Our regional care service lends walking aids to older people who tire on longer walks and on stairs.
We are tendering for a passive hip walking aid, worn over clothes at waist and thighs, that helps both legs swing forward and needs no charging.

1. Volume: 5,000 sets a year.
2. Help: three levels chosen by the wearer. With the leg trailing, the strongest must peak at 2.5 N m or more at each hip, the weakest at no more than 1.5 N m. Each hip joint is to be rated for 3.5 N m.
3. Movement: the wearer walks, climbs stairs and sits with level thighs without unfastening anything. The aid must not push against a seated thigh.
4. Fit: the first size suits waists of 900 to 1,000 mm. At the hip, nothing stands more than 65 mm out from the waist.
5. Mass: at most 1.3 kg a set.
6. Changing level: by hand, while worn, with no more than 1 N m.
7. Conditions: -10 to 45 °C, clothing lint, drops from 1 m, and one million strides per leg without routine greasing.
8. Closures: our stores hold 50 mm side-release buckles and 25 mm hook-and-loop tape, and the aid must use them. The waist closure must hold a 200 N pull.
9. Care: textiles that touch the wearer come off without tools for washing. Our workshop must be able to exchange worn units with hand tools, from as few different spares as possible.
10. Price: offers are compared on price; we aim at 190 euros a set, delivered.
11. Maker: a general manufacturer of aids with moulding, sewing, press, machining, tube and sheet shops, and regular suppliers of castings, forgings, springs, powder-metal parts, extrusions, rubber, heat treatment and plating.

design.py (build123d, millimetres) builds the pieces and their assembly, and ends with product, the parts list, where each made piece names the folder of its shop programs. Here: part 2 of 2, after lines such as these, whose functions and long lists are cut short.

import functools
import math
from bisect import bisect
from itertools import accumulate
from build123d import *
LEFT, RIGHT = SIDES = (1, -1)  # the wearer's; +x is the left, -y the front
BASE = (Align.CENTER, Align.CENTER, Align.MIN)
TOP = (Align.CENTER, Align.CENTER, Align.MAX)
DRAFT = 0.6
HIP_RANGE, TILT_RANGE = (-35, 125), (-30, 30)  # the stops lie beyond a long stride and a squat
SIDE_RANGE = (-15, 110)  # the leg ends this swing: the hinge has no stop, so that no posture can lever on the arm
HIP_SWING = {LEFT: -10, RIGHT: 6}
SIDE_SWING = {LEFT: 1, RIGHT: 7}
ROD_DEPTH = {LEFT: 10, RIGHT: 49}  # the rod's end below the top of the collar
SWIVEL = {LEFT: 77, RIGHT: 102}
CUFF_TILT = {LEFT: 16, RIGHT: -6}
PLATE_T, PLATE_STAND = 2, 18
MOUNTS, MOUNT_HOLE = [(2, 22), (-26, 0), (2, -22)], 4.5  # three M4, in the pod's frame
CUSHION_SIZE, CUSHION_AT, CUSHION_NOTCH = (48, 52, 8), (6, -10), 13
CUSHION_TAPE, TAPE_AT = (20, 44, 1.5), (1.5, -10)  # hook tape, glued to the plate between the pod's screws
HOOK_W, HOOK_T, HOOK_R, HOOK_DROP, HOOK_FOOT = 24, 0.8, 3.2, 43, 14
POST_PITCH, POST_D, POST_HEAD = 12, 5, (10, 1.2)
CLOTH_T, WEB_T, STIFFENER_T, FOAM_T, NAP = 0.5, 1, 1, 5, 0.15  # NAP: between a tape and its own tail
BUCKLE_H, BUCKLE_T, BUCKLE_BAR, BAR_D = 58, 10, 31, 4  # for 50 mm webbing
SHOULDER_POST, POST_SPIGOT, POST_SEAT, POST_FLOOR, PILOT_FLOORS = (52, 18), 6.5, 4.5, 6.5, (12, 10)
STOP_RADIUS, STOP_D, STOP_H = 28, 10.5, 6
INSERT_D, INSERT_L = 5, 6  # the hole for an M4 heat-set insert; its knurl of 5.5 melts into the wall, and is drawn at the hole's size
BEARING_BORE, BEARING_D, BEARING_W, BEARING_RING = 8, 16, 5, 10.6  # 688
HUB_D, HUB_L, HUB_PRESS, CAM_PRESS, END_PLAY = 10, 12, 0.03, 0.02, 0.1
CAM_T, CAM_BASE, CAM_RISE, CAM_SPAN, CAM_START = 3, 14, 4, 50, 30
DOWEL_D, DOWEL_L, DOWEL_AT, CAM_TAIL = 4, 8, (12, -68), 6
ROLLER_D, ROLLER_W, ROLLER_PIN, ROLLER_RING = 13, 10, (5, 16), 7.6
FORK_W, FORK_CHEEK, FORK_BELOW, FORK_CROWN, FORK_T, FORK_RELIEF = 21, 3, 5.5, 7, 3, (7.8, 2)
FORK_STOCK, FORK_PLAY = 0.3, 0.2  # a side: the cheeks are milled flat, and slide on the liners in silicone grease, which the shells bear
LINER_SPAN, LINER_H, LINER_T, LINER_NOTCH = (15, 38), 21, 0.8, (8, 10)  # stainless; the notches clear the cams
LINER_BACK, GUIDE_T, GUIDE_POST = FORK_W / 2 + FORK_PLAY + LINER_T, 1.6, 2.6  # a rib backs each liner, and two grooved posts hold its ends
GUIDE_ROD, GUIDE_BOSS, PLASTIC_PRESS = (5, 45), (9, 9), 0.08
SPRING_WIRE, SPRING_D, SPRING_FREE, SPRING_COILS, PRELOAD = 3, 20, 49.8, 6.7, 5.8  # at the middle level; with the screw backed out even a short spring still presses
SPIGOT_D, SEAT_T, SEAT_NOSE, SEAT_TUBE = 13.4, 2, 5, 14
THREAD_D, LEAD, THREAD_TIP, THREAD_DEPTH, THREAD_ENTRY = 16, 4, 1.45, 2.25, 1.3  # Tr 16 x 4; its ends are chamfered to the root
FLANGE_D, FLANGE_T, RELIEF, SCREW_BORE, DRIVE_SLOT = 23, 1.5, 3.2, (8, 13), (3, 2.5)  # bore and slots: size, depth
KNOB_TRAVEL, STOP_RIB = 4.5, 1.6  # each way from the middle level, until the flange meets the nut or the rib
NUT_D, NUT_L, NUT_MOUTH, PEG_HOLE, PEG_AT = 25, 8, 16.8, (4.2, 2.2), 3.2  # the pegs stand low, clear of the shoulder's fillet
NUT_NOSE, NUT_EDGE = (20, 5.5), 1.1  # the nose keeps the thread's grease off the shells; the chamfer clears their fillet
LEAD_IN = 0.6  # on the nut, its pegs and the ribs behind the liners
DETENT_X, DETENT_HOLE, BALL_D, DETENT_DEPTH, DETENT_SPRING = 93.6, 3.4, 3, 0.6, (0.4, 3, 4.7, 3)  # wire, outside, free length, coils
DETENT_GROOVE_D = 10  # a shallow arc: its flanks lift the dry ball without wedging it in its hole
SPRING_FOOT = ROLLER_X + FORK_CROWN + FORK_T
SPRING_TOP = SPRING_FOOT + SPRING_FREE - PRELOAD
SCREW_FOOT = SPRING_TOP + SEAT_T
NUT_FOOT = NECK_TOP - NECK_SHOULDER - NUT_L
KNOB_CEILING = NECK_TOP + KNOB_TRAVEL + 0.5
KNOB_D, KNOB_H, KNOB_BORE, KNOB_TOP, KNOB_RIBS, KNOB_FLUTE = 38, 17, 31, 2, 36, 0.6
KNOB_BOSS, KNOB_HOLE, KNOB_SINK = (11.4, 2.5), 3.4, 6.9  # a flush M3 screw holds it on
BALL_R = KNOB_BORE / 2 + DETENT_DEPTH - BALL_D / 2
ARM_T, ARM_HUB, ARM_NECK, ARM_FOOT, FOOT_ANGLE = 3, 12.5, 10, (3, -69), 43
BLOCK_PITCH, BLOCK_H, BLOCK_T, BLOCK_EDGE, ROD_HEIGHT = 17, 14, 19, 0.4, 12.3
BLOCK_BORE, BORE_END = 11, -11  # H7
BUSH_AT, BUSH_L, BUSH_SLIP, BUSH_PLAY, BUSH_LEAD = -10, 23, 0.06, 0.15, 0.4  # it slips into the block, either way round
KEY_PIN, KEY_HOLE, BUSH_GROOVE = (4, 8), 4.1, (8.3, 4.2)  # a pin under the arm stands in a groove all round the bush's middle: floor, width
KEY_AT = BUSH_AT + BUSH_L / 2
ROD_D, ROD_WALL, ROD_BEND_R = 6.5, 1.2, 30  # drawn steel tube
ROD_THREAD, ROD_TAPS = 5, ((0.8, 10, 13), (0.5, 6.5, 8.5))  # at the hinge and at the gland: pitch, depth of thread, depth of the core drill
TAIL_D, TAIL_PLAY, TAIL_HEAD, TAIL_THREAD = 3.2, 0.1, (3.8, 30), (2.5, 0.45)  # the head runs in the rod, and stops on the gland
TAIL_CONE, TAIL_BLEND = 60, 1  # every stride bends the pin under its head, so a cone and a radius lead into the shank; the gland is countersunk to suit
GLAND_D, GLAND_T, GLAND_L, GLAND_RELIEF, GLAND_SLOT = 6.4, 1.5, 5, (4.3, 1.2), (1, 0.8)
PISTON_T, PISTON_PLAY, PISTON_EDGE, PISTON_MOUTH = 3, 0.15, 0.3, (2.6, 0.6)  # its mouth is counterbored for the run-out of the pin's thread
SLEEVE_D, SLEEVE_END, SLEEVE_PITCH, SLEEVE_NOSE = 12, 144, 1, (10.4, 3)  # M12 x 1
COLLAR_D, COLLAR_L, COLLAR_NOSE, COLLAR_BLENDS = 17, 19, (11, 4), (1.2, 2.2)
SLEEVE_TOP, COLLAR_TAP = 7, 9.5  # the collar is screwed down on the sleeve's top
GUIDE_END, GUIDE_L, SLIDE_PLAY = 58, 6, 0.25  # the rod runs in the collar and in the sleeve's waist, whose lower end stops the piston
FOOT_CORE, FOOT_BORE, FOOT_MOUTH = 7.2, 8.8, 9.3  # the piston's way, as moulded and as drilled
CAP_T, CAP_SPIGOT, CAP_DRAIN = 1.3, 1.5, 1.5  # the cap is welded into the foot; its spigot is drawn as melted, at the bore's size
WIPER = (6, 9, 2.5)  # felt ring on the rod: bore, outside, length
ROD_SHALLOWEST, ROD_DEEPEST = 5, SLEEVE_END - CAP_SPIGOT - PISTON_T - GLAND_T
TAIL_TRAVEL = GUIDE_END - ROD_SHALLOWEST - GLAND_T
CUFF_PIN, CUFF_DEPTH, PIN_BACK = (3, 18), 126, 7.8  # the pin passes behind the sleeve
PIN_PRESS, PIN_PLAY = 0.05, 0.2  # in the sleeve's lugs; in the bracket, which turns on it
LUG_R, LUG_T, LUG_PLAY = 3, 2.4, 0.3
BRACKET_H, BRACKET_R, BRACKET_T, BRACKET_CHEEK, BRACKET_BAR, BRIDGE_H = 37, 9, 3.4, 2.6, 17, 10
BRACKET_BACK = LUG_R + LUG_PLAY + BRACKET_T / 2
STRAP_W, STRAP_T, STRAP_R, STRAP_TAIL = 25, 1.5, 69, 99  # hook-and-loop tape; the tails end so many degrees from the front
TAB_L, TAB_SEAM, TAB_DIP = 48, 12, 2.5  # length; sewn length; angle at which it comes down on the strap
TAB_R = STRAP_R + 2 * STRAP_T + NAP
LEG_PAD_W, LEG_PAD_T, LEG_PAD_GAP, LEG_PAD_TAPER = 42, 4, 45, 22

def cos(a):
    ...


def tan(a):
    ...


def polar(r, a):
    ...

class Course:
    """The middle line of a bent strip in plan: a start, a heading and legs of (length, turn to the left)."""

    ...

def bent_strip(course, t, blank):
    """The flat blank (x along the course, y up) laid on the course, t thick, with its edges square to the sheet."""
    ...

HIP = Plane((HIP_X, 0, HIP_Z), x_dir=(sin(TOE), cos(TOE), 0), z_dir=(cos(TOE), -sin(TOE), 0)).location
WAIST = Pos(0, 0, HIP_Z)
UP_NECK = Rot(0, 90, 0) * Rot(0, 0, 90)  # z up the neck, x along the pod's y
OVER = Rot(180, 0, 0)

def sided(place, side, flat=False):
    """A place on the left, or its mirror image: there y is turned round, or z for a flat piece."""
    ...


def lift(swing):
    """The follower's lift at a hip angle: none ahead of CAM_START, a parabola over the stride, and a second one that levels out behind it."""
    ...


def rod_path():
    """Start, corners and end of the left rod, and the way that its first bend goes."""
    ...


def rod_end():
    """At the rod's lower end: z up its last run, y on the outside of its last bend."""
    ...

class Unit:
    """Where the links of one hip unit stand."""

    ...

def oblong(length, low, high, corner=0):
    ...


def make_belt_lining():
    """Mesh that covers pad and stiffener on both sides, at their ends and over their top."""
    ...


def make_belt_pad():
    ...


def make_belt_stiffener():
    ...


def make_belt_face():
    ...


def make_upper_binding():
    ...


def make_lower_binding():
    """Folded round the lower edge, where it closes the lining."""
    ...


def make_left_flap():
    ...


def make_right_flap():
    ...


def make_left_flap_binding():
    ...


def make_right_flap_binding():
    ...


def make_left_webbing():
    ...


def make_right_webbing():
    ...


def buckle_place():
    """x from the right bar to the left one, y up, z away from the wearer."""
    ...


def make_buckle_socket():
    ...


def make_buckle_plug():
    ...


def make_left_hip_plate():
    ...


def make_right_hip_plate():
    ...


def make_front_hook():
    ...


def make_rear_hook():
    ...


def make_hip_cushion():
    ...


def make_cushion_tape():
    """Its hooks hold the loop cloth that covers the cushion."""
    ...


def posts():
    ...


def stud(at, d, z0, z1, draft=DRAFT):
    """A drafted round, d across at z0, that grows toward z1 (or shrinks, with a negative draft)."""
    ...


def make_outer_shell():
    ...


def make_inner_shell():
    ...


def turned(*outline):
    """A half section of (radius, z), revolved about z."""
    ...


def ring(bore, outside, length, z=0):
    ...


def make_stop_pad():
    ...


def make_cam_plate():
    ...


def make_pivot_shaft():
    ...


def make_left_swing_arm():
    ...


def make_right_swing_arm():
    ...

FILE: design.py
def follower_moulding():
    """z runs up the neck from the roller's pin, which lies along y."""
    gap, seat = ROLLER_W / 2 + 0.15, FORK_CROWN + FORK_T
    with BuildPart() as follower:
        with BuildSketch(Plane.XY.offset(FORK_CROWN)):
            RectangleRounded(FORK_W - 2 * FORK_STOCK, SPRING_D, 1.5)
        extrude(amount=FORK_T, taper=DRAFT)
        with BuildSketch(Plane.XY.offset(FORK_CROWN)):
            with GridLocations(0, 2 * gap + FORK_CHEEK, 1, 2):
                Rectangle(FORK_W + 2 * FORK_STOCK, FORK_CHEEK)
        extrude(amount=-FORK_CROWN - FORK_BELOW, taper=DRAFT)
        for y in (-gap, gap):  # the cheeks' corners clear the cams' flank, so that the follower is laid in from the side
            foot = follower.faces().group_by(Axis.Z)[0].sort_by_distance((0, y, 0))[0]
            chamfer(foot.edges().filter_by(Axis.Y), *FORK_RELIEF, reference=foot)
        add(stud((0, 0), GUIDE_BOSS[0], seat, seat + GUIDE_BOSS[1], -DRAFT))
        for angle in (45, 135):  # ribs that centre the spring
            with BuildSketch(Plane.XY.offset(seat)):
                Rectangle(SPIGOT_D, 1.6, rotation=angle)
            extrude(amount=5, taper=2)
        add(stud((0, 0), GUIDE_ROD[0] - 0.6, seat - 1.5, seat + GUIDE_BOSS[1]), mode=Mode.SUBTRACT)
        add(stud((0, 0), GUIDE_ROD[0] - 0.5, seat + GUIDE_BOSS[1] - 1.1, seat + GUIDE_BOSS[1], 30), mode=Mode.SUBTRACT)
    return follower.part


def make_follower():
    with BuildPart() as follower:
        add(follower_moulding())
        Box(FORK_W, 2 * SPRING_D, 2 * SPRING_D, mode=Mode.INTERSECT)
        with Locations((0, 0, FORK_CROWN + FORK_T)):
            Cylinder((GUIDE_ROD[0] - PLASTIC_PRESS) / 2, GUIDE_BOSS[1], align=BASE, mode=Mode.SUBTRACT)
        Cylinder((ROLLER_PIN[0] - PLASTIC_PRESS) / 2, SPRING_D, rotation=(90, 0, 0), mode=Mode.SUBTRACT)
    return follower.part


def liner_blank():
    length = LINER_SPAN[1] - LINER_SPAN[0]
    with BuildSketch() as blank:
        Rectangle(length, LINER_H)
        with GridLocations(length, 0, 2, 1):
            RectangleRounded(2 * LINER_NOTCH[0], LINER_NOTCH[1], 2, mode=Mode.SUBTRACT)
        fillet([corner for end in (0, -1) for corner in blank.vertices().group_by(Axis.X)[end]], 0.5)
    return blank.sketch


def make_guide_liner():
    """It takes the cam's side thrust from the follower's cheeks."""
    with BuildPart() as liner:
        extrude(liner_blank(), LINER_T / 2, both=True)
    return liner.part


def spring_length(side):
    return round(SPRING_FREE - PRELOAD - lift(HIP_SWING[side]), 2)


def make_left_main_spring():
    return ring(SPRING_D - 2 * SPRING_WIRE, SPRING_D, spring_length(LEFT))


def make_right_main_spring():
    return ring(SPRING_D - 2 * SPRING_WIRE, SPRING_D, spring_length(RIGHT))


def make_spring_seat():
    """Its whole back bears on the screw's greased flange, its nose turns in the screw, and its tube guides the follower's rod."""
    bore, nose, rim, top = GUIDE_ROD[0] / 2 + 0.12, SCREW_BORE[0] / 2 - 0.12, SPRING_D / 2, SEAT_T + SEAT_NOSE
    with BuildPart() as seat:
        add(turned((0, -SEAT_TUBE), (nose + 0.1, -SEAT_TUBE), (nose + 0.25, 0), (rim, 0), (rim - 0.03, SEAT_T), (nose, SEAT_T), (nose - 0.06, top - 0.3), (nose - 0.3, top), (0, top)))
        for angle in (45, 135):  # ribs that centre the spring
            with BuildSketch():
                Rectangle(SPIGOT_D, 1.6, rotation=angle)
            extrude(amount=-4, taper=2)
        add(turned((0, -SEAT_TUBE), (bore + 0.4, -SEAT_TUBE), (bore, 0.5 - SEAT_TUBE), (bore + 0.2, top), (0, top)), mode=Mode.SUBTRACT)
    return seat.part


def thread_grooves(root, mouth, z, turns):
    """Turns of a right-hand trapezoidal groove from radius root to mouth; its middle passes +x at z."""
    wide = THREAD_TIP / 2 + abs(mouth - root) * tan(15)
    section = Face(Wire.make_polygon([(root, 0, -THREAD_TIP / 2), (mouth, 0, -wide), (mouth, 0, wide), (root, 0, THREAD_TIP / 2)]))
    one = Solid.sweep(section, Wire([Edge.make_helix(LEAD, LEAD, root)]), is_frenet=True)
    return [Pos(0, 0, z + k * LEAD) * one for k in range(turns)]


def screw_outline():
    r, root, length = THREAD_D / 2, THREAD_D / 2 - THREAD_DEPTH - 0.05, KNOB_CEILING - KNOB_BOSS[1] - SCREW_FOOT
    return [(r - 1.5, length), (r, length - 1.5), (r, FLANGE_T + RELIEF + THREAD_ENTRY), (root, FLANGE_T + RELIEF), (root, FLANGE_T), (FLANGE_D / 2, FLANGE_T), (FLANGE_D / 2, 0)]


def make_adjusting_screw():
    outline = screw_outline()
    with BuildPart() as screw:
        add(turned((0, outline[0][1]), *outline[:4], (outline[3][0], 0), (0, 0)))
        for groove in thread_grooves(THREAD_D / 2 - THREAD_DEPTH, THREAD_D / 2 + 0.3, 0, 7):
            add(groove, mode=Mode.SUBTRACT)
        Cylinder(FLANGE_D / 2, FLANGE_T, align=BASE)
        bore, deep = SCREW_BORE[0] / 2, SCREW_BORE[1]
        add(turned((0, 0), (bore, 0), (bore, deep), (0, deep + bore / tan(70))), mode=Mode.SUBTRACT)
        with Locations((0, 0, outline[0][1])):
            Cylinder(1.5, outline[0][1], align=TOP, mode=Mode.SUBTRACT)  # M3
            for angle in (0, 90):  # slots for the knob's keys
                Box(FLANGE_D, *DRIVE_SLOT, rotation=(0, 0, angle), align=TOP, mode=Mode.SUBTRACT)
    return screw.part


NUT_PHASE = (SCREW_FOOT + LEAD / 2 - NUT_FOOT) % LEAD


def nut_holes():
    """For the shells' pegs: angle, height, size and depth."""
    return [(a, PEG_AT, *PEG_HOLE) for a in (90, 270)]


def make_neck_nut():
    r, bore, mouth, nose, top = NUT_D / 2, (THREAD_D - LEAD) / 2, NUT_MOUTH / 2, NUT_NOSE[0] / 2, NUT_L + NUT_NOSE[1]
    with BuildPart() as nut:
        add(turned((bore, THREAD_ENTRY), (mouth, 0), (r - LEAD_IN, 0), (r, LEAD_IN), (r, NUT_L - NUT_EDGE), (r - NUT_EDGE, NUT_L), (nose, NUT_L),
                   (nose, top - LEAD_IN), (nose - LEAD_IN, top), (mouth, top), (bore, top - THREAD_ENTRY)))
        for groove in thread_grooves(bore + THREAD_DEPTH, bore - 0.3, NUT_PHASE - 2 * LEAD, 6):
            add(groove, mode=Mode.SUBTRACT)
        for a, z, d, depth in nut_holes():
            with Locations(Plane(polar(r - depth, a) + Vector(0, 0, z), z_dir=polar(1, a))):
                Cylinder(d / 2, depth + 1, align=BASE, mode=Mode.SUBTRACT)
                Cone(0, d / 2, d / 2 / tan(59), align=TOP, mode=Mode.SUBTRACT)
    return nut.part


def make_knob():
    """z = 0 is its ceiling; its boss lies on the screw's end."""
    rim, r = KNOB_TOP - KNOB_H, KNOB_D / 2
    with BuildPart() as knob:
        add(stud((0, 0), KNOB_D, rim, KNOB_TOP, -1))
        fillet(knob.edges().filter_by(GeomType.CIRCLE).sort_by(Axis.Z)[-1], 1.8)
        step = 90 / KNOB_RIBS
        for z in (rim, KNOB_TOP + 1):  # round ribs with round flutes between them
            with BuildSketch(Plane.XY.offset(z)):
                middle = r - 0.05 - KNOB_FLUTE / 2 - (z - rim) * tan(1)
                with BuildLine():
                    for k in range(2 * KNOB_RIBS):
                        ThreePointArc(polar(middle, (2 * k - 1) * step), polar(middle + (-1) ** k * KNOB_FLUTE / 2, 2 * k * step), polar(middle, (2 * k + 1) * step))
                make_face()
        loft(ruled=True, mode=Mode.INTERSECT)
        ball = DETENT_X - KNOB_CEILING
        add(stud((0, 0), KNOB_BORE + 2 * ball * tan(DRAFT), 0, rim), mode=Mode.SUBTRACT)
        add(stud(((KNOB_BORE - DETENT_GROOVE_D) / 2 + DETENT_DEPTH, 0), DETENT_GROOVE_D + 2 * ball * tan(DRAFT), 0, rim), mode=Mode.SUBTRACT)  # detent groove
        boss, high = KNOB_BOSS
        add(stud((0, 0), boss, -high, 0, 1))
        with BuildSketch(Plane.XY.offset(-high)):  # keys
            with PolarLocations(boss / 2 - 1.9, 4):
                Rectangle(3, DRIVE_SLOT[0] - 0.1)
        extrude(amount=0.3 - DRIVE_SLOT[1], taper=1)
        neck = KNOB_TOP - (KNOB_SINK - KNOB_HOLE) / 2
        add(turned((0, -high), (KNOB_HOLE / 2 + 0.05, -high), (KNOB_HOLE / 2, neck), (KNOB_SINK / 2, KNOB_TOP), (0, KNOB_TOP)), mode=Mode.SUBTRACT)
    return knob.part


DETENT_FOOT = NUT_NOSE[0] / 2  # the spring stands on the nut's nose
DETENT_LENGTH = round(BALL_R - math.sqrt(BALL_D**2 - (DETENT_SPRING[1] - 2 * DETENT_SPRING[0]) ** 2) / 2 - DETENT_FOOT, 2)


def make_detent_spring():
    return ring(DETENT_SPRING[1] - 2 * DETENT_SPRING[0], DETENT_SPRING[1], DETENT_LENGTH)


# ---------------------------------------------------------------- hinge, rod and cuff

def make_hinge_block():
    """It stands on the arm's outer face, with x along the rod."""
    mouth = (BLOCK_PITCH + BLOCK_H) / 2
    with BuildPart() as block:
        with BuildSketch():
            SlotCenterToCenter(BLOCK_PITCH, BLOCK_H)
        extrude(amount=BLOCK_T)
        chamfer(block.faces().sort_by(Axis.Z)[-1].edges(), BLOCK_EDGE)
        with Locations(Plane((mouth, 0, ROD_HEIGHT), z_dir=(1, 0, 0))):
            Hole(BLOCK_BORE / 2, mouth - BORE_END)
            with Locations((0, 0, BORE_END - mouth)):
                Cone(0, BLOCK_BORE / 2, BLOCK_BORE / 2 / tan(59), align=TOP, mode=Mode.SUBTRACT)
        with GridLocations(BLOCK_PITCH, 0, 2, 1):  # M3
            Cylinder(1.5, ROD_HEIGHT, align=BASE, mode=Mode.SUBTRACT)
        with Locations((KEY_AT, 0, 0)):
            Cylinder(KEY_HOLE / 2, ROD_HEIGHT, align=BASE, mode=Mode.SUBTRACT)
    return block.part


def make_hinge_bush():
    """z runs along the rod."""
    r, bore, (floor, wide) = (BLOCK_BORE - BUSH_SLIP) / 2, (ROD_D + BUSH_PLAY) / 2, BUSH_GROOVE
    with BuildPart() as bush:
        add(turned((bore, 0), (r - BUSH_LEAD, 0), (r, BUSH_LEAD), (r, BUSH_L - BUSH_LEAD), (r - BUSH_LEAD, BUSH_L), (bore + BUSH_LEAD, BUSH_L), (bore, BUSH_L - BUSH_LEAD)))
        add(ring(floor, BLOCK_BORE, wide, (BUSH_L - wide) / 2), mode=Mode.SUBTRACT)
    return bush.part


def rod_start():
    return Plane.YZ.offset(rod_path()[0][0].X).location


def make_left_thigh_rod():
    points = rod_path()[0]
    with BuildPart() as rod:
        with BuildLine():
            FilletPolyline(*points, radius=ROD_BEND_R)
        with BuildSketch(Plane(rod_start())):
            Circle(ROD_D / 2)
            Circle(ROD_D / 2 - ROD_WALL, mode=Mode.SUBTRACT)
        sweep()
        rims = rod.edges().filter_by(GeomType.CIRCLE).filter_by(lambda e: abs(e.radius - ROD_D / 2) < 0.01)
        chamfer([rims.sort_by_distance(p)[0] for p in (points[0], points[-1])], 0.3)
        for end, (pitch, tapped, drilled) in zip((rod_start(), rod_end()), ROD_TAPS):
            with Locations(end):
                Cylinder((ROD_THREAD - pitch) / 2, drilled, align=BASE, mode=Mode.SUBTRACT)
                Cylinder(ROD_THREAD / 2, tapped, align=BASE, mode=Mode.SUBTRACT)
    return rod.part


def make_right_thigh_rod():
    return mirror(make_left_thigh_rod(), Plane.XZ)


def tail_outline():
    """The tail pin as (radius, z), from its tip; z = 0 is the shoulder that the piston is screwed against."""
    tip, r, head, neck = TAIL_THREAD[0] / 2, TAIL_D / 2, TAIL_HEAD[0] / 2, TAIL_TRAVEL + GLAND_T + GLAND_L
    return [(tip, 0.2 - PISTON_T), (tip, 0), (r, 0), (r, neck - (head - r) / tan(TAIL_CONE / 2)), (head, neck), (head, neck + TAIL_HEAD[1] - 0.4), (head - 0.4, neck + TAIL_HEAD[1])]


def make_tail_pin():
    outline = tail_outline()
    with BuildPart() as pin:
        add(turned((0, outline[0][1]), *outline, (0, outline[-1][1])))
        fillet(pin.edges().filter_by(GeomType.CIRCLE).sort_by_distance((0, 0, outline[3][1]))[0], TAIL_BLEND)
    return pin.part


def make_tail_gland():
    """Its flange lies on the rod's end, at z = 0."""
    r, bore, crest, (relief, wide) = GLAND_D / 2, (TAIL_D + TAIL_PLAY) / 2, ROD_THREAD / 2, GLAND_RELIEF
    seat = TAIL_HEAD[0] / 2
    with BuildPart() as gland:
        add(turned((bore, -GLAND_T), (r - 0.3, -GLAND_T), (r, 0.3 - GLAND_T), (r, 0), (relief / 2, 0), (relief / 2, wide), (crest, wide), (crest, GLAND_L - 0.3), (crest - 0.3, GLAND_L),
                   (seat, GLAND_L), (bore, GLAND_L - (seat - bore) / tan(TAIL_CONE / 2))))
        with Locations((0, 0, -GLAND_T)):  # for a forked driver
            Box(2 * GLAND_D, *GLAND_SLOT, align=BASE, mode=Mode.SUBTRACT)
    return gland.part


PISTON_D = FOOT_BORE - PISTON_PLAY


def make_tail_piston():
    r, bore, mouth, deep = PISTON_D / 2, TAIL_THREAD[0] / 2, PISTON_MOUTH[0] / 2, PISTON_MOUTH[1]
    return turned((mouth, 0), (r - PISTON_EDGE, 0), (r, -PISTON_EDGE), (r, PISTON_EDGE - PISTON_T), (r - PISTON_EDGE, -PISTON_T), (bore, -PISTON_T), (bore, -deep), (mouth, -deep))


# The drill's point leaves the shoulder that the piston's edge meets at GUIDE_END
FOOT_DRILL = SLEEVE_END - GUIDE_END - (PISTON_PLAY / 2 + PISTON_EDGE) / tan(59)
# The lugs' flanks lean so that they meet the edges of the bracket's bridge at the ends of the tilt
LUG_FLANK = TILT_RANGE[1] + math.degrees(math.asin(LUG_R / math.hypot(LUG_R + LUG_PLAY, BRIDGE_H / 2)) - math.atan2(LUG_R + LUG_PLAY, BRIDGE_H / 2))


def sleeve_cores():
    """The bore as moulded, above and below the end of its waist."""
    waist_r, foot_r, waist_top, step = (ROD_D + SLIDE_PLAY) / 2, FOOT_CORE / 2, GUIDE_END - GUIDE_L, GUIDE_END + 1
    top_r, end_r = waist_r + (waist_top - SLEEVE_TOP) * tan(0.5), foot_r + (SLEEVE_END - step) * tan(0.5)
    return (turned((0, -SLEEVE_TOP), (top_r, -SLEEVE_TOP), (waist_r, -waist_top), (waist_r, -step), (0, -step)),
            turned((0, -step), (foot_r, -step), (end_r, -SLEEVE_END), (0, -SLEEVE_END)))


def sleeve_skin():
    """The tube, with two lugs behind its foot that run up into it as ribs."""
    r, root, high, apex = SLEEVE_D / 2, SLEEVE_NOSE[0] / 2, SLEEVE_NOSE[1], PIN_BACK + LUG_R / cos(LUG_FLANK)
    with BuildPart() as lugs:
        with BuildSketch(Plane.YZ.shift_origin((0, 0, -CUFF_DEPTH))) as flank:
            Polygon((0, apex / tan(LUG_FLANK)), (-apex, 0), (BRIDGE_H * tan(LUG_FLANK) - apex, -BRIDGE_H), (0, CUFF_DEPTH - SLEEVE_END + 0.5), align=None)
            fillet(flank.vertices().sort_by(Axis.X)[0], LUG_R)
        extrude(amount=r, both=True)
        with BuildSketch(Plane.XZ.shift_origin((0, 0, -CUFF_DEPTH))):
            with GridLocations(SLEEVE_D - 0.2 - LUG_T, 0, 2, 1):
                Rectangle(LUG_T, SLEEVE_END)
        extrude(amount=2 * PIN_BACK, taper=DRAFT, mode=Mode.INTERSECT)
    with BuildPart() as skin:
        add(turned((0, -SLEEVE_TOP), (root, -SLEEVE_TOP), (root, 0.5 - SLEEVE_TOP - high), (r, -0.3 - SLEEVE_TOP - high), (r, 0.2 - SLEEVE_END), (r - 0.2, -SLEEVE_END), (0, -SLEEVE_END)))
        add(lugs.part)
    return skin.part


def make_sleeve():
    with BuildPart() as sleeve:
        add(sleeve_skin())
        add(sleeve_cores(), mode=Mode.SUBTRACT)
        bore, mouth = FOOT_BORE / 2, FOOT_MOUTH / 2
        add(Pos(0, 0, -SLEEVE_END) * turned((0, 0), (mouth, 0), (bore, mouth - bore), (bore, FOOT_DRILL), (0, FOOT_DRILL + bore / tan(59))), mode=Mode.SUBTRACT)
        with Locations((0, -PIN_BACK, -CUFF_DEPTH)):
            Cylinder((CUFF_PIN[0] - PIN_PRESS) / 2, 2 * SLEEVE_D, rotation=(0, 90, 0), mode=Mode.SUBTRACT)
    return sleeve.part


def make_foot_cap():
    """It closes the sleeve's foot, at z = 0, and is the piston's floor."""
    r, spigot, drain = SLEEVE_D / 2 - 0.1, FOOT_BORE / 2, CAP_DRAIN / 2
    with BuildPart() as cap:
        add(turned((drain, -CAP_T), (r - 0.05, -CAP_T), (r, 0), (spigot, 0), (spigot, CAP_SPIGOT - 0.3), (spigot - 0.3, CAP_SPIGOT), (drain + 0.05, CAP_SPIGOT)))
        fillet(cap.edges().group_by(Axis.Z)[0].sort_by(SortBy.RADIUS)[-1], 0.9)
    return cap.part


def collar_moulding():
    r, (nose, high), core, bore = COLLAR_D / 2, COLLAR_NOSE, (SLEEVE_D - SLEEVE_PITCH) / 2, (ROD_D + SLIDE_PLAY) / 2
    gland, roof = WIPER[1] / 2, WIPER[2] - SLEEVE_TOP
    with BuildPart() as collar:
        with BuildSketch(Plane.XZ) as half:
            Polygon((bore, 0), (nose / 2, 0), (nose / 2 + 0.1, -high), (r - 0.3, -high), (r, -COLLAR_L),
                    (core, -COLLAR_L), (core - 0.14, -SLEEVE_TOP), (gland + 0.03, -SLEEVE_TOP), (gland, roof), (bore + 0.04, roof), align=None)
            for corner, blend in zip(((nose / 2, 0, 0), (r, -high, 0)), COLLAR_BLENDS):
                fillet(half.vertices().sort_by_distance(corner)[0], blend)
        revolve(axis=Axis.Z)
    return collar.part


def make_collar():
    with BuildPart() as collar:
        add(collar_moulding())
        with Locations((0, 0, -COLLAR_L)):  # M12 x 1
            Cylinder(SLEEVE_D / 2, COLLAR_TAP, align=BASE, mode=Mode.SUBTRACT)
            Cylinder((SLEEVE_D - SLEEVE_PITCH) / 2, COLLAR_TAP + 1.5 * SLEEVE_PITCH, align=BASE, mode=Mode.SUBTRACT)
    return collar.part


CHEEK_GAP = SLEEVE_D + 0.4


def bracket_moulding():
    """About its pin, which lies along x; the thigh is toward -y. It parts at the middle of its wings."""
    inner, outer = CHEEK_GAP / 2, CHEEK_GAP / 2 + BRACKET_CHEEK
    parting, edge, slot = Plane.XZ.offset(BRACKET_BACK), BRACKET_BAR + BAR_D / 2, STRAP_W + 2
    with BuildPart() as bracket:
        with BuildSketch(parting):
            RectangleRounded(2 * edge, BRACKET_H, BRACKET_R)
            Rectangle(CHEEK_GAP, 2 * BRACKET_H, mode=Mode.SUBTRACT)
            Rectangle(2 * outer, BRIDGE_H + BRACKET_T * tan(3))  # bridge
            with GridLocations(outer + 0.4 + BRACKET_BAR - BAR_D / 2, 0, 2, 1):
                RectangleRounded(BRACKET_BAR - BAR_D / 2 - outer - 0.4, slot, 1.5, mode=Mode.SUBTRACT)
        extrude(amount=BRACKET_T / 2, both=True, taper=3)
        flats = bracket.faces().filter_by(Axis.Y)
        fillet(flats.edges().filter_by(lambda e: abs(e.center().X) > outer), 0.8)
        with BuildSketch(parting):  # cheeks
            with GridLocations(inner + outer, 0, 2, 1):
                Rectangle(BRACKET_CHEEK, BRACKET_H - 2)
        extrude(amount=-BRACKET_BACK - 4, taper=DRAFT)
        chamfer(bracket.edges().filter_by(Axis.X).group_by(Axis.Y)[-1], 6)
    return bracket.part


def make_cuff_bracket():
    with BuildPart() as bracket:
        add(bracket_moulding())
        Cylinder((CUFF_PIN[0] + PIN_PLAY) / 2, CUFF_PIN[1] + 1, rotation=(0, 90, 0), mode=Mode.SUBTRACT)
    return bracket.part


THIGH = Vector(0, -BRACKET_BACK - math.sqrt((STRAP_R + (BAR_D + STRAP_T) / 2 + 0.2) ** 2 - BRACKET_BAR**2))  # the strap's centre, from the cuff pin


def leg_strap():
    """Round the back of the thigh, through both slots, and back on itself."""
    tail, bar = (THIGH, -STRAP_R - STRAP_T - NAP), -(BAR_D + STRAP_T) / 2
    course = Course.round_wheels([tail, (Vector(-BRACKET_BAR, -BRACKET_BACK), bar), (THIGH, STRAP_R), (Vector(BRACKET_BAR, -BRACKET_BACK), bar), tail], STRAP_TAIL, -STRAP_TAIL)
    return course, STRAP_T, oblong(course.length, -STRAP_W / 2, STRAP_W / 2)


def hook_tab():
    """About the middle of its seam on a tail; the rest of it hooks into the strap."""
    back = math.degrees(TAB_SEAM / 2 / TAB_R)
    course = Course(polar(TAB_R, -back) - Vector(TAB_R, 0), 90 - back, [(TAB_L, math.degrees(TAB_L / TAB_R))])
    return course, STRAP_T, oblong(TAB_L, -STRAP_W / 2, STRAP_W / 2, STRAP_W / 2 - 2)


def tab_place(way):
    seam = STRAP_TAIL - math.degrees(TAB_SEAM / 2 / TAB_R)
    return Pos(THIGH) * Rot(0, 0, 90 + way * seam) * Pos(TAB_R, 0, 0) * Rot(0, 0, way * TAB_DIP) * Rot(90 - way * 90, 0, 0)


def leg_pad():
    r, turn = STRAP_R - (STRAP_T + LEG_PAD_T) / 2, 360 - 2 * LEG_PAD_GAP
    course = Course(THIGH + polar(r, 90 + LEG_PAD_GAP), 180 + LEG_PAD_GAP, [(math.radians(turn) * r, turn)])
    length, wide, narrow = course.length, LEG_PAD_W / 2, STRAP_W / 2
    with BuildSketch() as blank:
        with BuildLine():
            for up in (1, -1):
                Spline((0, up * narrow), (LEG_PAD_TAPER, up * wide), tangents=((1, up), (1, 0)))
                Line((LEG_PAD_TAPER, up * wide), (length - LEG_PAD_TAPER, up * wide))
                Spline((length - LEG_PAD_TAPER, up * wide), (length, up * narrow), tangents=((1, 0), (1, -up)))
            for x in (0, length):
                Line((x, narrow), (x, -narrow))
        make_face()
    return course, LEG_PAD_T, blank.sketch


def make_leg_strap():
    return bent_strip(*leg_strap())


def make_hook_tab():
    return bent_strip(*hook_tab())


def make_leg_pad():
    return bent_strip(*leg_pad())


# ---------------------------------------------------------------- bought parts

def screw(d, length, head, recess=0):
    """A screw with its shank toward -z; head is the (radius, z) outline of its head, with a cross recess or a hexagon socket."""
    top = max(z for _, z in head)
    with BuildPart() as part:
        add(turned((0, -length), (d * 0.4, -length), (d / 2, d * 0.1 - length), *head, (0, top)))
        if recess:
            with BuildSketch(Plane.XY.offset(top)):
                RegularPolygon(recess / 2, 6, major_radius=False)
            extrude(amount=-0.42 * d, mode=Mode.SUBTRACT)
        for angle in () if recess else (0, 90):
            with BuildSketch(Plane.XY.offset(top)):
                Rectangle(1.1 * d, 0.3 * d, rotation=angle)
            extrude(amount=-0.4 * d, taper=14, mode=Mode.SUBTRACT)
    return part.part

def pan_screw(d, length, head_d, high):
    return screw(d, length, [(d / 2, 0), (head_d / 2, 0), (head_d / 2, 1.2), (head_d * 0.42, 2), (head_d * 0.3, high)])


def dowel(d, length):
    c = d / 10
    return turned((0, 0), (d / 2 - c, 0), (d / 2, c), (d / 2, length - c), (d / 2 - c, length), (0, length))


def make_binding_post():
    head, high = POST_HEAD
    return turned((2, -high), (head / 2 - 1, -high), (head / 2, -high / 2), (head / 2, 0), (POST_D / 2, 0), (POST_D / 2, PLATE_T + HOOK_T - 0.3), (2, PLATE_T + HOOK_T - 0.3))


def wafer_screw(d, length, head_d, high):
    return screw(d, length, [(d / 2, 0), (head_d / 2, 0), (head_d / 2, high / 2), (head_d * 0.4, high)])


def countersunk_m3(length):
    return screw(3, length, [(1.5, -1.86), (3.36, 0)], 2)


def button_m5(length):
    return screw(5, length, [(2.5, 0), (4.75, 0), (4.75, 0.41), (4.3, 1.1), (1.9, 2.75)], 3)


if __name__ == "__main__":
    units = left, right = Unit(LEFT), Unit(RIGHT)
    cam, shaft, follower, seat, nut, adjuster, knob = (make_cam_plate(), make_pivot_shaft(), make_follower(), make_spring_seat(), make_neck_nut(), make_adjusting_screw(), make_knob())
    inner_shell, outer_shell, stop_pad, cushion, cushion_tape, block = make_inner_shell(), make_outer_shell(), make_stop_pad(), make_hip_cushion(), make_cushion_tape(), make_hinge_block()
    front_hook, rear_hook = make_front_hook(), make_rear_hook()
    hinge_bush, sleeve, collar, bracket, strap, pad = make_hinge_bush(), make_sleeve(), make_collar(), make_cuff_bracket(), make_leg_strap(), make_leg_pad()
    tab, post, post_screw, detent_spring = make_hook_tab(), make_binding_post(), wafer_screw(4, 4, *POST_HEAD), make_detent_spring()
    inner_ring, outer_ring = ring(BEARING_BORE, BEARING_RING, BEARING_W), ring(BEARING_RING + 0.1, BEARING_D, BEARING_W)
    roller_race, roller = ring(ROLLER_PIN[0], ROLLER_RING, ROLLER_W + 0.2, -ROLLER_W / 2 - 0.1), ring(ROLLER_RING + 0.1, ROLLER_D, ROLLER_W - 0.4, 0.2 - ROLLER_W / 2)
    insert, wiper = ring(4, INSERT_D, INSERT_L, -INSERT_L), ring(*WIPER)
    shell_screw, end_screw, mount_screw = pan_screw(2.9, 13, 5.5, 2.4), button_m5(8), wafer_screw(4, 8, *POST_HEAD)
    block_screw, knob_screw = countersunk_m3(8), countersunk_m3(12)
    liner, key_pin, tail_pin, gland, piston, foot_cap = make_guide_liner(), dowel(*KEY_PIN), make_tail_pin(), make_tail_gland(), make_tail_piston(), make_foot_cap()
    cam_dowel, roller_pin, guide_rod, cuff_pin, ball = ring(DOWEL_D - 1.6, DOWEL_D, DOWEL_L), dowel(*ROLLER_PIN), dowel(*GUIDE_ROD), dowel(*CUFF_PIN), Sphere(BALL_D / 2)
    bearings = [u.pod * Pos(0, 0, z) for u in units for z in (-HUB_L / 2 - BEARING_W, HUB_L / 2)]
    post_places = [h * Pos(0, way * POST_PITCH / 2, 0) for u in units for h in u.hooks for way in (1, -1)]

    assembly = Compound(children=[
        WAIST * make_belt_pad(),  # Belt pad-1
        WAIST * make_belt_lining(),  # Belt lining-1
        WAIST * make_belt_stiffener(),  # Belt stiffener-1
        WAIST * make_belt_face(),  # Belt face-1
        WAIST * make_upper_binding(),  # Upper binding-1
        WAIST * make_lower_binding(),  # Lower binding-1
        WAIST * make_left_flap(),  # Left flap-1
        WAIST * make_right_flap(),  # Right flap-1
        WAIST * make_left_flap_binding(),  # Left flap binding-1
        WAIST * make_right_flap_binding(),  # Right flap binding-1
        WAIST * make_left_webbing(),  # Left webbing-1
        WAIST * make_right_webbing(),  # Right webbing-1
        buckle_place() * make_buckle_socket(),  # Buckle socket-1
        buckle_place() * make_buckle_plug(),  # Buckle plug-1
        WAIST * make_left_hip_plate(),  # Left hip plate-1
        WAIST * make_right_hip_plate(),  # Right hip plate-1
        *[u.hooks[0] * Rot(0, -90, 0) * front_hook for u in units],  # Front hook
        *[u.hooks[1] * Rot(0, -90, 0) * rear_hook for u in units],  # Rear hook
        *[place * Pos(0, 0, -HOOK_T) * post for place in post_places],  # Binding post
        *[place * Pos(0, 0, PLATE_T) * post_screw for place in post_places],  # Binding screw, thread lock
        *[sided(HIP * Pos(*TAPE_AT, -PLATE_STAND - PLATE_T - CUSHION_TAPE[2] / 2), u.side, flat=True) * cushion_tape for u in units],  # Cushion tape
        *[sided(HIP * Pos(*CUSHION_AT, -PLATE_STAND - PLATE_T - CUSHION_TAPE[2] - CUSHION_SIZE[2] / 2), u.side, flat=True) * cushion for u in units],  # Hip cushion
        *[u.pod * OVER * inner_shell for u in units],  # Inner shell
        *[u.pod * outer_shell for u in units],  # Outer shell
        *[u.pod * OVER * Pos(*at, PLATE_STAND) * insert for u in units for at in MOUNTS],  # Insert
        *[u.pod * OVER * Pos(*at, PLATE_STAND + PLATE_T) * mount_screw for u in units for at in MOUNTS],  # Pod screw, nylon patch
        *[u.pod * OVER * Pos(*at, POST_FLOOR) * shell_screw for u in units for at in posts()],  # Shell screw
        *[u.pod * Pos(*at, STOP_H / 2) * OVER * stop_pad for u in units for at in posts()[:2]],  # Stop pad
        *[u.pod * Pos(sum(LINER_SPAN) / 2, way * (LINER_BACK - LINER_T / 2), 0) * Rot(90, 0, 0) * liner for u in units for way in (1, -1)],  # Guide liner
        *[place * outer_ring for place in bearings],  # Bearing outer ring
        *[place * inner_ring for place in bearings],  # Bearing inner ring
        *[u.arm * Rot(90 - 90 * u.side, 0, 0) * shaft for u in units],  # Pivot shaft
        left.arm * make_left_swing_arm(),  # Left swing arm-1
        right.arm * make_right_swing_arm(),  # Right swing arm-1
        *[u.arm * Pos(0, 0, way * (ARM_T + CAM_T) / 2) * cam for u in units for way in (-u.side, u.side)],  # Cam plate
        *[u.arm * Pos(polar(*DOWEL_AT)) * Pos(0, 0, -DOWEL_L / 2) * cam_dowel for u in units],  # Cam dowel
        *[u.roller * UP_NECK * follower for u in units],  # Follower
        *[u.roller * Pos(0, 0, -ROLLER_PIN[1] / 2) * roller_pin for u in units],  # Roller pin
        *[u.roller * roller_race for u in units],  # Roller inner ring
        *[u.roller * roller for u in units],  # Roller
        *[u.neck(SPRING_FOOT + u.lift) * guide_rod for u in units],  # Guide rod
        left.neck(SPRING_FOOT + left.lift) * make_left_main_spring(),  # Left main spring-1
        right.neck(SPRING_FOOT + right.lift) * make_right_main_spring(),  # Right main spring-1
        *[u.neck(SPRING_TOP) * seat for u in units],  # Spring seat
        *[u.neck(SCREW_FOOT) * adjuster for u in units],  # Adjusting screw
        *[u.neck(NUT_FOOT) * nut for u in units],  # Neck nut
        *[u.detent(DETENT_FOOT) * detent_spring for u in units],  # Detent spring
        *[u.detent(BALL_R) * ball for u in units],  # Detent ball
        *[u.neck(KNOB_CEILING) * knob for u in units],  # Knob
        *[u.neck(KNOB_CEILING + KNOB_TOP - 0.1) * knob_screw for u in units],  # Knob screw, nylon patch
        *[u.block * block for u in units],  # Hinge block
        *[u.block * Pos(way * BLOCK_PITCH / 2, 0, -ARM_T) * OVER * block_screw for u in units for way in (-1, 1)],  # Block screw, thread lock
        *[u.block * Pos(BUSH_AT, 0, ROD_HEIGHT) * Rot(0, 90, 0) * hinge_bush for u in units],  # Hinge bush
        *[u.block * Pos(KEY_AT, 0, 0) * key_pin for u in units],  # Key pin
        left.rod * make_left_thigh_rod(),  # Left thigh rod-1
        right.rod * make_right_thigh_rod(),  # Right thigh rod-1
        *[u.rod * rod_start() * OVER * end_screw for u in units],  # End screw, thread lock
        *[u.rod_end * gland for u in units],  # Tail gland, thread lock
        *[u.tail * tail_pin for u in units],  # Tail pin
        *[u.tail * piston for u in units],  # Tail piston, thread lock
        *[u.sleeve * sleeve for u in units],  # Sleeve
        *[u.sleeve * Pos(0, 0, -SLEEVE_END) * foot_cap for u in units],  # Foot cap
        *[u.sleeve * Pos(0, 0, -SLEEVE_TOP) * wiper for u in units],  # Wiper ring
        *[u.sleeve * collar for u in units],  # Collar
        *[u.cuff * bracket for u in units],  # Cuff bracket
        *[u.cuff * Rot(0, 90, 0) * Pos(0, 0, -CUFF_PIN[1] / 2) * cuff_pin for u in units],  # Cuff pin
        *[u.cuff * strap for u in units],  # Leg strap
        *[u.cuff * tab_place(way) * tab for u in units for way in (1, -1)],  # Hook tab
        *[u.cuff * pad for u in units],  # Leg pad
    ])

    NAMES = {LEFT: "left", RIGHT: "right"}

    def copies(side, *pieces):
        """The copies of these pieces on one side; a pair (piece, n) has n a side."""
        counted = [piece if isinstance(piece, tuple) else (piece, 1) for piece in pieces]
        return [f"{NAMES[side].title()}{piece[1:]}-1" if piece[0] == "*" else f"{piece}-{k + 1 + n * (side == RIGHT)}" for piece, n in counted for k in range(n)]

    def point(place, *xyz):
        return [round(v, 4) for v in (place * Pos(*(xyz or (0, 0, 0)))).position]

    def way(place, *xyz):
        return [round(v, 6) for v in (place * Pos(*xyz)).position - place.position]

    bodies, joints, stops, followers, springs = {"frame": []}, [], [], [], []
    order = [
        {"put": ["Buckle socket-1", "Buckle plug-1"]},
        *({"put": [name], "in_place": "threaded"} for name in ("Left webbing-1", "Right webbing-1")),
        # the layers are sewn flat, and the belt is bent round the waist afterward
        *({"put": [name + "-1"], "in_place": "wound"} for name in (
            "Belt face", "Belt lining", "Belt stiffener", "Belt pad", "Upper binding", "Lower binding", "Left flap", "Right flap", "Left flap binding", "Right flap binding")),
    ]
    # The belt's pull goes from each webbing into face and stiffener, and by these round the back; the foam carries none of it
    joins = [[a + "-1", b + "-1", how] for a, b, how in (
        ("Left webbing", "Belt face", "sew"), ("Right webbing", "Belt face", "sew"), ("Belt face", "Belt lining", "sew"), ("Belt lining", "Belt stiffener", "sew"), ("Belt lining", "Belt pad", "glue"),
        ("Upper binding", "Belt face", "sew"), ("Lower binding", "Belt lining", "sew"),
        ("Left flap", "Belt face", "sew"), ("Right flap", "Belt face", "sew"), ("Left flap binding", "Left flap", "sew"), ("Right flap binding", "Right flap", "sew"))]

    for u in units:
        side, n = u.side, NAMES[u.side]
        one, some = (lambda piece: copies(side, piece)[0]), (lambda piece, count: copies(side, (piece, count)))
        less = lambda span, now: [span[0] - now, span[1] - now]
        out, inward, up_neck, down_neck = way(u.pod, 0, 0, 1), way(u.pod, 0, 0, -1), way(u.pod, 1, 0, 0), way(u.pod, -1, 0, 0)
        behind_rod, down_rod = way(u.block, -1, 0, 0), way(u.sleeve, 0, 0, -1)
        cams, outer_rings, inner_rings, pads = some("Cam plate", 2), some("Bearing outer ring", 2), some("Bearing inner ring", 2), some("Stop pad", 2)
        hooks, inserts = copies(side, "Front hook", "Rear hook"), some("Insert", 3)
        tail_gland, tail_piston = copies(side, "Tail gland, thread lock", "Tail piston, thread lock")
        bodies |= {
            f"{n} arm": copies(side, "* swing arm", ("Cam plate", 2), "Cam dowel", "Pivot shaft", ("Bearing inner ring", 2), "Hinge block", ("Block screw, thread lock", 2), "Hinge bush", "Key pin"),
            f"{n} rod": [*copies(side, "* thigh rod", "End screw, thread lock"), tail_gland],
            f"{n} tail": [one("Tail pin"), tail_piston],
            f"{n} sleeve": copies(side, "Sleeve", "Foot cap", "Wiper ring", "Collar", "Cuff pin"),
            f"{n} cuff": copies(side, "Cuff bracket", "Leg strap", ("Hook tab", 2), "Leg pad"),
            f"{n} follower": copies(side, "Follower", "Roller pin", "Roller inner ring", "Guide rod"),
            f"{n} roller": copies(side, "Roller"),
            f"{n} knob": copies(side, "Knob", "Knob screw, nylon patch", "Adjusting screw", "Spring seat"),  # the seat travels with the screw but doesn't turn
            f"{n} detent": copies(side, "Detent ball"),
        }
        hip, tilt = less(HIP_RANGE, HIP_SWING[side]), less(TILT_RANGE, CUFF_TILT[side])
        slide = [ROD_DEPTH[side] - ROD_DEEPEST + TAIL_TRAVEL, ROD_DEPTH[side] - ROD_SHALLOWEST]
        turns = 360 * KNOB_TRAVEL / LEAD  # the detent clicks at 0 and at one turn each way
        joints += [
            # the wearer's thigh is the load that moves and holds hip, side swing and cuff; they run free, so that the spring's work reaches it
            {"name": f"{n} hip", "type": "hinge", "on": "frame", "moves": f"{n} arm", "at": point(u.hip), "axis": way(u.hip, 0, 0, -1), "range": hip, "holds_by": "load"},
            {"name": f"{n} side swing", "type": "hinge", "on": f"{n} arm", "moves": f"{n} rod", "at": point(u.rod), "axis": way(u.rod, side, 0, 0), "range": less(SIDE_RANGE, SIDE_SWING[side]),
             "holds_by": "load"},
            # a stride slides the piston in the sleeve; stairs and sitting push the greased tail into the rod as well
            # the felt drags on the rod with under 1 N in both stages, which keeps the length while the set is put on
            {"name": f"{n} tail", "type": "slide", "on": f"{n} rod", "moves": f"{n} tail", "at": point(u.rod_end), "axis": down_rod, "range": [-TAIL_TRAVEL, 0],
             "holds_by": copies(side, "Wiper ring", "* thigh rod")},
            {"name": f"{n} telescope", "type": "turn-slide", "on": f"{n} tail", "moves": f"{n} sleeve", "at": point(u.sleeve), "axis": down_rod, "range": slide,
             "holds_by": copies(side, "Wiper ring", "* thigh rod")},
            {"name": f"{n} cuff tilt", "type": "hinge", "on": f"{n} sleeve", "moves": f"{n} cuff", "at": point(u.cuff), "axis": way(u.cuff, 1, 0, 0), "range": tilt, "holds_by": "load"},
            {"name": f"{n} follower", "type": "slide", "on": "frame", "moves": f"{n} follower", "at": point(u.roller), "axis": up_neck, "range": less((0, lift(HIP_RANGE[0])), u.lift)},
            {"name": f"{n} roller", "type": "hinge", "on": f"{n} follower", "moves": f"{n} roller", "at": point(u.roller), "axis": out},
            # the thread locks itself under the spring, and the detent marks the level
            {"name": f"{n} knob", "type": "screw", "on": "frame", "moves": f"{n} knob", "at": point(u.neck(NUT_FOOT)), "axis": down_neck, "pitch": LEAD, "range": [-turns, turns],
             "holds_by": [one("Detent ball"), one("Knob")]},
            {"name": f"{n} detent", "type": "slide", "on": "frame", "moves": f"{n} detent", "at": point(u.detent(BALL_R)), "axis": way(u.pod, 0, 1, 0), "range": [-DETENT_DEPTH - 0.1, 0.1]},
        ]
        stops += [{"joint": f"{n} {joint}", "at": at, "between": pair} for joint, at, pair in (
            ("hip", hip[0], [one("* swing arm"), pads[side == LEFT]]), ("hip", hip[1], [one("* swing arm"), pads[side == RIGHT]]),
            *(("cuff tilt", at, copies(side, "Cuff bracket", "Sleeve")) for at in tilt),
            ("tail", -TAIL_TRAVEL, [tail_piston, tail_gland]), ("tail", 0, [one("Tail pin"), tail_gland]),
            ("telescope.slide", slide[0], [tail_piston, one("Foot cap")]), ("telescope.slide", slide[1], [tail_piston, one("Sleeve")]),
            ("knob", -turns, copies(side, "Adjusting screw", "Neck nut")), ("knob", turns, copies(side, "Adjusting screw", "Outer shell")))]
        followers += [{"joint": f"{n} follower", "between": [one("Roller"), cams[0]], "toward": -1}, {"joint": f"{n} detent", "between": copies(side, "Detent ball", "Knob"), "toward": 1}]
        springs += [
            {"copy": one("* main spring"), "from": [f"{n} follower", point(u.neck(SPRING_FOOT + u.lift))], "to": [f"{n} knob", point(u.neck(SPRING_TOP))]},
            {"copy": one("Detent spring"), "from": ["frame", point(u.detent(DETENT_FOOT))], "to": [f"{n} detent", point(u.detent(DETENT_FOOT + DETENT_LENGTH))]},
        ]
        joins += [[a, b, "press"] for a, b in (  # the inserts are melted in
            *((piece, one(pin)) for piece in (one("* swing arm"), *cams) for pin in ("Pivot shaft", "Cam dowel")), *((piece, one("Pivot shaft")) for piece in inner_rings),
            *zip(outer_rings, copies(side, "Inner shell", "Outer shell")), *((piece, one("Inner shell")) for piece in inserts),
            copies(side, "Roller pin", "Follower"), copies(side, "Guide rod", "Follower"), copies(side, "Cuff pin", "Sleeve"))]
        joins += [[*copies(side, "Foot cap", "Sleeve"), "weld"]]  # ultrasonic, with a shear joint
        # the cushion is held by hook and loop, entered as glue because it holds face to face; it peels off for washing
        joins += [[one("Cushion tape"), one("* hip plate"), "glue"], [one("Hip cushion"), one("Cushion tape"), "glue"], *([piece, one("Leg strap"), "sew"] for piece in copies(side, "Leg pad", ("Hook tab", 2)))]
        joins += [[one("Leg strap"), one("Cuff bracket"), "tie"]]  # threaded through both slots and closed with hook and loop
        joins += [[piece, "Belt lining-1", "rests"] for piece in hooks]  # they also grip the belt, and the rear one closes round it

        put = lambda names, source=None, travel=30: {"put": names if isinstance(names, list) else [one(names)], **({"from": source, "travel": travel} if source else {})}
        group = lambda name, *steps: {"group": f"{n} {name}", "steps": list(steps)}
        built = lambda name, source=None, travel=30: put([f"@{n} {name}"], source, travel)
        order += [
            # the dowel clocks the cams, and they settle about it as the shaft's lead-in enters
            group("cam", put("* swing arm"), put("Cam dowel", out), put(cams[:1], inward), put(cams[1:], out), put("Pivot shaft", out),
                  put([inner_rings[0], outer_rings[0]], inward), put([inner_rings[1], outer_rings[1]], out)),
            group("screw", put("Neck nut"), {**put("Adjusting screw", down_neck, 20), "lead": LEAD, "at": point(u.neck(NUT_FOOT))}),
            group("spring", put("Follower"), put(copies(side, "Roller inner ring", "Roller"), down_neck), put("Roller pin", out), put("Guide rod", up_neck),
                  put("* main spring", up_neck, 70), put("Spring seat", up_neck), built("screw", up_neck)),
            group("lid", put("Outer shell"), put(pads, inward)),
            # with the arm forward and the screw backed out, the spring's stack is pressed against the cam by hand and laid in
            group("pod", put("Inner shell"), put(inserts, inward), put([f"@{n} cam", *some("Guide liner", 2)], out), built("spring", out), built("lid", out), put(some("Shell screw", 4), inward),
                  put("Detent spring", way(u.pod, 0, 1, 0), 10), put("Detent ball", way(u.pod, 0, 1, 0), 10), put("Knob", up_neck), put("Knob screw, nylon patch", up_neck)),
            group("sleeve", put("Collar"), put("Wiper ring", down_rod), put("Sleeve", down_rod), put("Cuff bracket", way(u.cuff, 0, -1, 0)), put("Cuff pin", way(u.cuff, 1, 0, 0))),
            # the piston goes on with the tail pushed out through the sleeve's foot, which is closed after it
            group("rod", put("* thigh rod"), put("Tail pin", down_rod, 10 + GLAND_L + TAIL_HEAD[1]), put([tail_gland], down_rod, 20 + TAIL_TRAVEL), built("sleeve", down_rod, 15 + TAIL_TRAVEL + ROD_DEPTH[side]),
                  put([tail_piston], down_rod, 10 - slide[0]), put("Foot cap", down_rod, 10),
                  put("Hinge bush", behind_rod), put("End screw, thread lock", behind_rod), put("Hinge block", behind_rod, 40), put("Key pin", inward, 15)),
            group("hanger", put("* hip plate"), *(step for k, h in enumerate(u.hooks) for step in (
                put(hooks[k:k + 1], way(h, 0, 0, -1)), put(some("Binding post", 4)[2 * k:2 * k + 2], way(h, 0, 0, -1), 5), put(some("Binding screw, thread lock", 4)[2 * k:2 * k + 2], way(h, 0, 0, 1))))),
            group("unit", built("pod"), built("rod", out), put(some("Block screw, thread lock", 2), inward), built("hanger", inward), put(some("Pod screw, nylon patch", 3), inward), put("Cushion tape", inward), put("Hip cushion", inward)),
            built("unit", [0, 0, 1], 150),  # the rear hook is slid on from the belt's low front end
            {"put": [one("Leg strap")], "in_place": "threaded"},  # its tabs and pad are sewn on before it is threaded
            put(some("Hook tab", 2), way(u.cuff, 0, 0, -1), 50),
            put("Leg pad", way(u.cuff, 0, 0, -1), 50),
        ]

    def stride(left_leg, right_leg):
        """Each leg as hip swing, side swing, depth of the rod in its sleeve, swivel and cuff tilt; the tail goes in once its piston is on the floor."""
        tucked = lambda depth: max(depth + TAIL_TRAVEL - ROD_DEEPEST, 0)
        return {f"{NAMES[side]} {joint}": value for side, (hip, swing, depth, swivel, tilt) in zip(SIDES, (left_leg, right_leg)) for joint, value in (
            ("hip", hip - HIP_SWING[side]), ("side swing", swing - SIDE_SWING[side]), ("tail", -tucked(depth)), ("telescope.slide", ROD_DEPTH[side] - depth + tucked(depth)),
            ("telescope.turn", side * (SWIVEL[side] - swivel)), ("cuff tilt", tilt - CUFF_TILT[side]))}

    # The wearer's hip joints lie 60 below the pods' axes and 35 behind them; the thigh is at -20, 25, 60 and 90 degrees to the pelvis
    TRAILING, LEADING, RAISED, SEATED = (-15, -6, 6, 54, 11), (21, 13, 45, 54, 16), (50, 27, 92, 52, 20), (78, 34, 132, 47, 21)
    show = [
        {"move": stride(TRAILING, LEADING), "seconds": 0.5},
        {"move": stride(LEADING, TRAILING), "seconds": 0.7},
        {"move": stride(TRAILING, LEADING), "seconds": 0.7},
        {"move": {"left knob": 360, "right knob": 360}, "seconds": 0.7},
        {"move": stride(LEADING, TRAILING), "seconds": 0.7},
        {"move": stride(TRAILING, RAISED), "seconds": 0.9},
        {"move": stride(SEATED, SEATED), "seconds": 1.2},
        # up again one leg after the other: the right strap turns inward only when the legs are apart
        {"move": stride(TRAILING, RAISED), "seconds": 0.9},
        {"move": stride(TRAILING, LEADING), "seconds": 0.5},
        {"move": {**dict.fromkeys(stride(TRAILING, LEADING), 0), "left knob": 0, "right knob": 0}, "seconds": 0.5},
    ]

    def made(name, material, finish, **more):
        return {name: {"folder": name.split(",")[0].lower().replace(" ", "_"), "material": material, "finish": finish, **more}}

    def thread(male, d, pitch, a, b):
        return {"threads": [{"male": male, "d": d, "pitch": pitch, "from": list(a), "to": list(b)}]}

    BLUE, BLACK, COATED, ANODISED, CLOTH, WOVEN = "#3fa4ee plastic", "#1f2124 plastic", "#2a2c30 paint", "#2a2c30 anodised", "#1a1a1c fabric", "#2b2d30 fabric"
    pieces = {
        **made("Belt pad", "foam", "black foam"), **made("Belt lining", "fabric", CLOTH), **made("Belt stiffener", "PP", BLACK, flexible=True), **made("Belt face", "fabric", WOVEN),
        **made("Upper binding", "fabric", CLOTH), **made("Lower binding", "fabric", CLOTH), **made("Left webbing", "fabric", CLOTH), **made("Right webbing", "fabric", CLOTH),
        **made("Left flap", "fabric", WOVEN), **made("Right flap", "fabric", WOVEN), **made("Left flap binding", "fabric", CLOTH), **made("Right flap binding", "fabric", CLOTH),
        **made("Left hip plate", "aluminium 5052-H32", ANODISED), **made("Right hip plate", "aluminium 5052-H32", ANODISED),
        **made("Front hook", "spring steel", COATED, flexible=True), **made("Rear hook", "spring steel", COATED, flexible=True),
        **made("Hip cushion", "foam", CLOTH), **made("Cushion tape", "fabric", CLOTH), **made("Inner shell", "PC-ABS", BLUE), **made("Outer shell", "PC-ABS", BLUE), **made("Knob", "PC-ABS", BLUE),
        **made("Stop pad", "TPU", "black rubber"), **made("Pivot shaft", "bolt steel 23MnB4", "blackened steel"), **made("Cam plate", "sintered steel", "steel"),
        **made("Left swing arm", "structural steel S355", COATED), **made("Right swing arm", "structural steel S355", COATED),
        **made("Follower", "acetal (POM)", "white plastic"), **made("Spring seat", "acetal (POM)", "white plastic"), **made("Guide liner", "stainless steel 304", "stainless steel"),
        **made("Left main spring", "spring steel", "steel"), **made("Right main spring", "spring steel", "steel"), **made("Detent spring", "spring steel", "steel"),
        **made("Adjusting screw", "free-cutting steel 11SMnPb30", "blackened steel"), **made("Neck nut", "aluminium 6061-T6", "aluminium"),
        **made("Hinge block", "aluminium 6063-T6", ANODISED), **made("Hinge bush", "acetal (POM)", BLACK),
        **made("Left thigh rod", "structural steel S355", "#2a2c30 nickel"), **made("Right thigh rod", "structural steel S355", "#2a2c30 nickel"),
        **made("Tail pin", "bolt steel 23MnB4", "zinc steel", **thread(True, *TAIL_THREAD, (0, 0, -TAIL_THREAD[1]), (0, 0, 0.2 - PISTON_T))),
        **made("Tail piston, thread lock", "stainless steel 303", "stainless steel", **thread(False, *TAIL_THREAD, (0, 0, -PISTON_MOUTH[1]), (0, 0, -PISTON_T))),
        **made("Tail gland, thread lock", "brass C360", "brass", **thread(True, ROD_THREAD, ROD_TAPS[1][0], (0, 0, GLAND_RELIEF[1]), (0, 0, GLAND_L))),
        **made("Foot cap", "acetal (POM)", BLACK),
        **made("Sleeve", "acetal (POM)", BLACK, **thread(True, SLEEVE_D, SLEEVE_PITCH, (0, 0, -SLEEVE_TOP - SLEEVE_NOSE[1]), (0, 0, -COLLAR_L))),
        **made("Collar", "acetal (POM)", BLACK, **thread(False, SLEEVE_D, SLEEVE_PITCH, (0, 0, -COLLAR_L), (0, 0, COLLAR_TAP - COLLAR_L))),
        **made("Cuff bracket", "PA6-GF30", BLACK), **made("Leg strap", "fabric", "#1b1e27 fabric"), **made("Hook tab", "fabric", "#1b1e27 fabric"), **made("Leg pad", "foam", "#1b1e27 fabric"),
        "Buckle socket": {"bought": "side-release buckle 50 mm", "material": "acetal (POM)", "finish": BLACK, "grams": 14},
        "Buckle plug": {"bought": "side-release buckle 50 mm", "material": "acetal (POM)", "finish": BLACK, "grams": 13},
        "Binding post": {"bought": "binding post M4, barrel 5 x 2.5", "material": "steel", "finish": "blackened steel",
                         **thread(False, 4, 0.7, (0, 0, PLATE_T + HOOK_T - 0.3), (0, 0, -POST_HEAD[1]))},
        "Binding screw, thread lock": {"bought": "wafer head screw M4x4, cross recess", "material": "steel", "finish": "blackened steel", **thread(True, 4, 0.7, (0, 0, 0), (0, 0, -4))},
        "Insert": {"bought": "INSERT M4x6"},
        "Pod screw, nylon patch": {"bought": "wafer head screw M4x8, cross recess", "material": "steel", "finish": "blackened steel", **thread(True, 4, 0.7, (0, 0, 0), (0, 0, -8))},
        "Shell screw": {"bought": "TAPPING 2.9x13"},
        "Bearing outer ring": {"bought": "BEARING 688"},
        "Bearing inner ring": {"bought": "BEARING 688"},
        "Cam dowel": {"bought": "spring pin ISO 8752 4 x 8", "material": "spring steel", "finish": "blackened steel"},
        "Roller pin": {"bought": "ISO2338 5x16"},
        "Guide rod": {"bought": "ISO2338 5x45"},
        "Roller": {"bought": "needle track roller 5 x 13 x 10", "material": "bearing steel 100Cr6", "finish": "steel", "grams": 5},
        "Roller inner ring": {"bought": "needle track roller 5 x 13 x 10", "material": "bearing steel 100Cr6", "finish": "steel", "grams": 2},
        "Knob screw, nylon patch": {"bought": "ISO10642 M3x12", "finish": "blackened steel"},
        "Detent ball": {"bought": "BALL 3"},
        "Block screw, thread lock": {"bought": "ISO10642 M3x8", "finish": "blackened steel"},
        "Key pin": {"bought": "ISO2338 4x8"},
        "End screw, thread lock": {"bought": "ISO7380 M5x8", "finish": "blackened steel"},
        "Wiper ring": {"bought": "felt washer 6 x 9 x 2.5", "material": "felt", "finish": "black felt"},
        "Cuff pin": {"bought": "ISO2338 3x18", "finish": "blackened steel"},
    }

    product = {
        "name": "Passive hip walking assist exoskeleton",
        "yearly": 5000,
        "pieces": pieces,
        "bodies": bodies,
        "joins": joins,
        "joints": joints,
        "stops": stops,
        "followers": followers,
        "springs": springs,
        "order": order,
        "show": show,
        "stands": False,
        "mounted": ["Belt lining-1"],  # the wearer's waist carries it
        "spec": {
            "grams": 1000,
            "work": [{"drive": f"{n} hip", "by": "foot", "out": f"{n} follower", "travel": CAM_RISE, "newtons": 230} for n in NAMES.values()],  # by the trailing thigh, at the middle level
            "loads": [{"joint": f"{n} hip", "newton_metres": 3.5} for n in NAMES.values()],  # the top level gives 3.2 at the end of a stride, and the strongest spring accepted 3.4
            "use": "held",  # worn on the body
            "drop_mm": 1000,
            "celsius": [-10, 45],
        },
    }
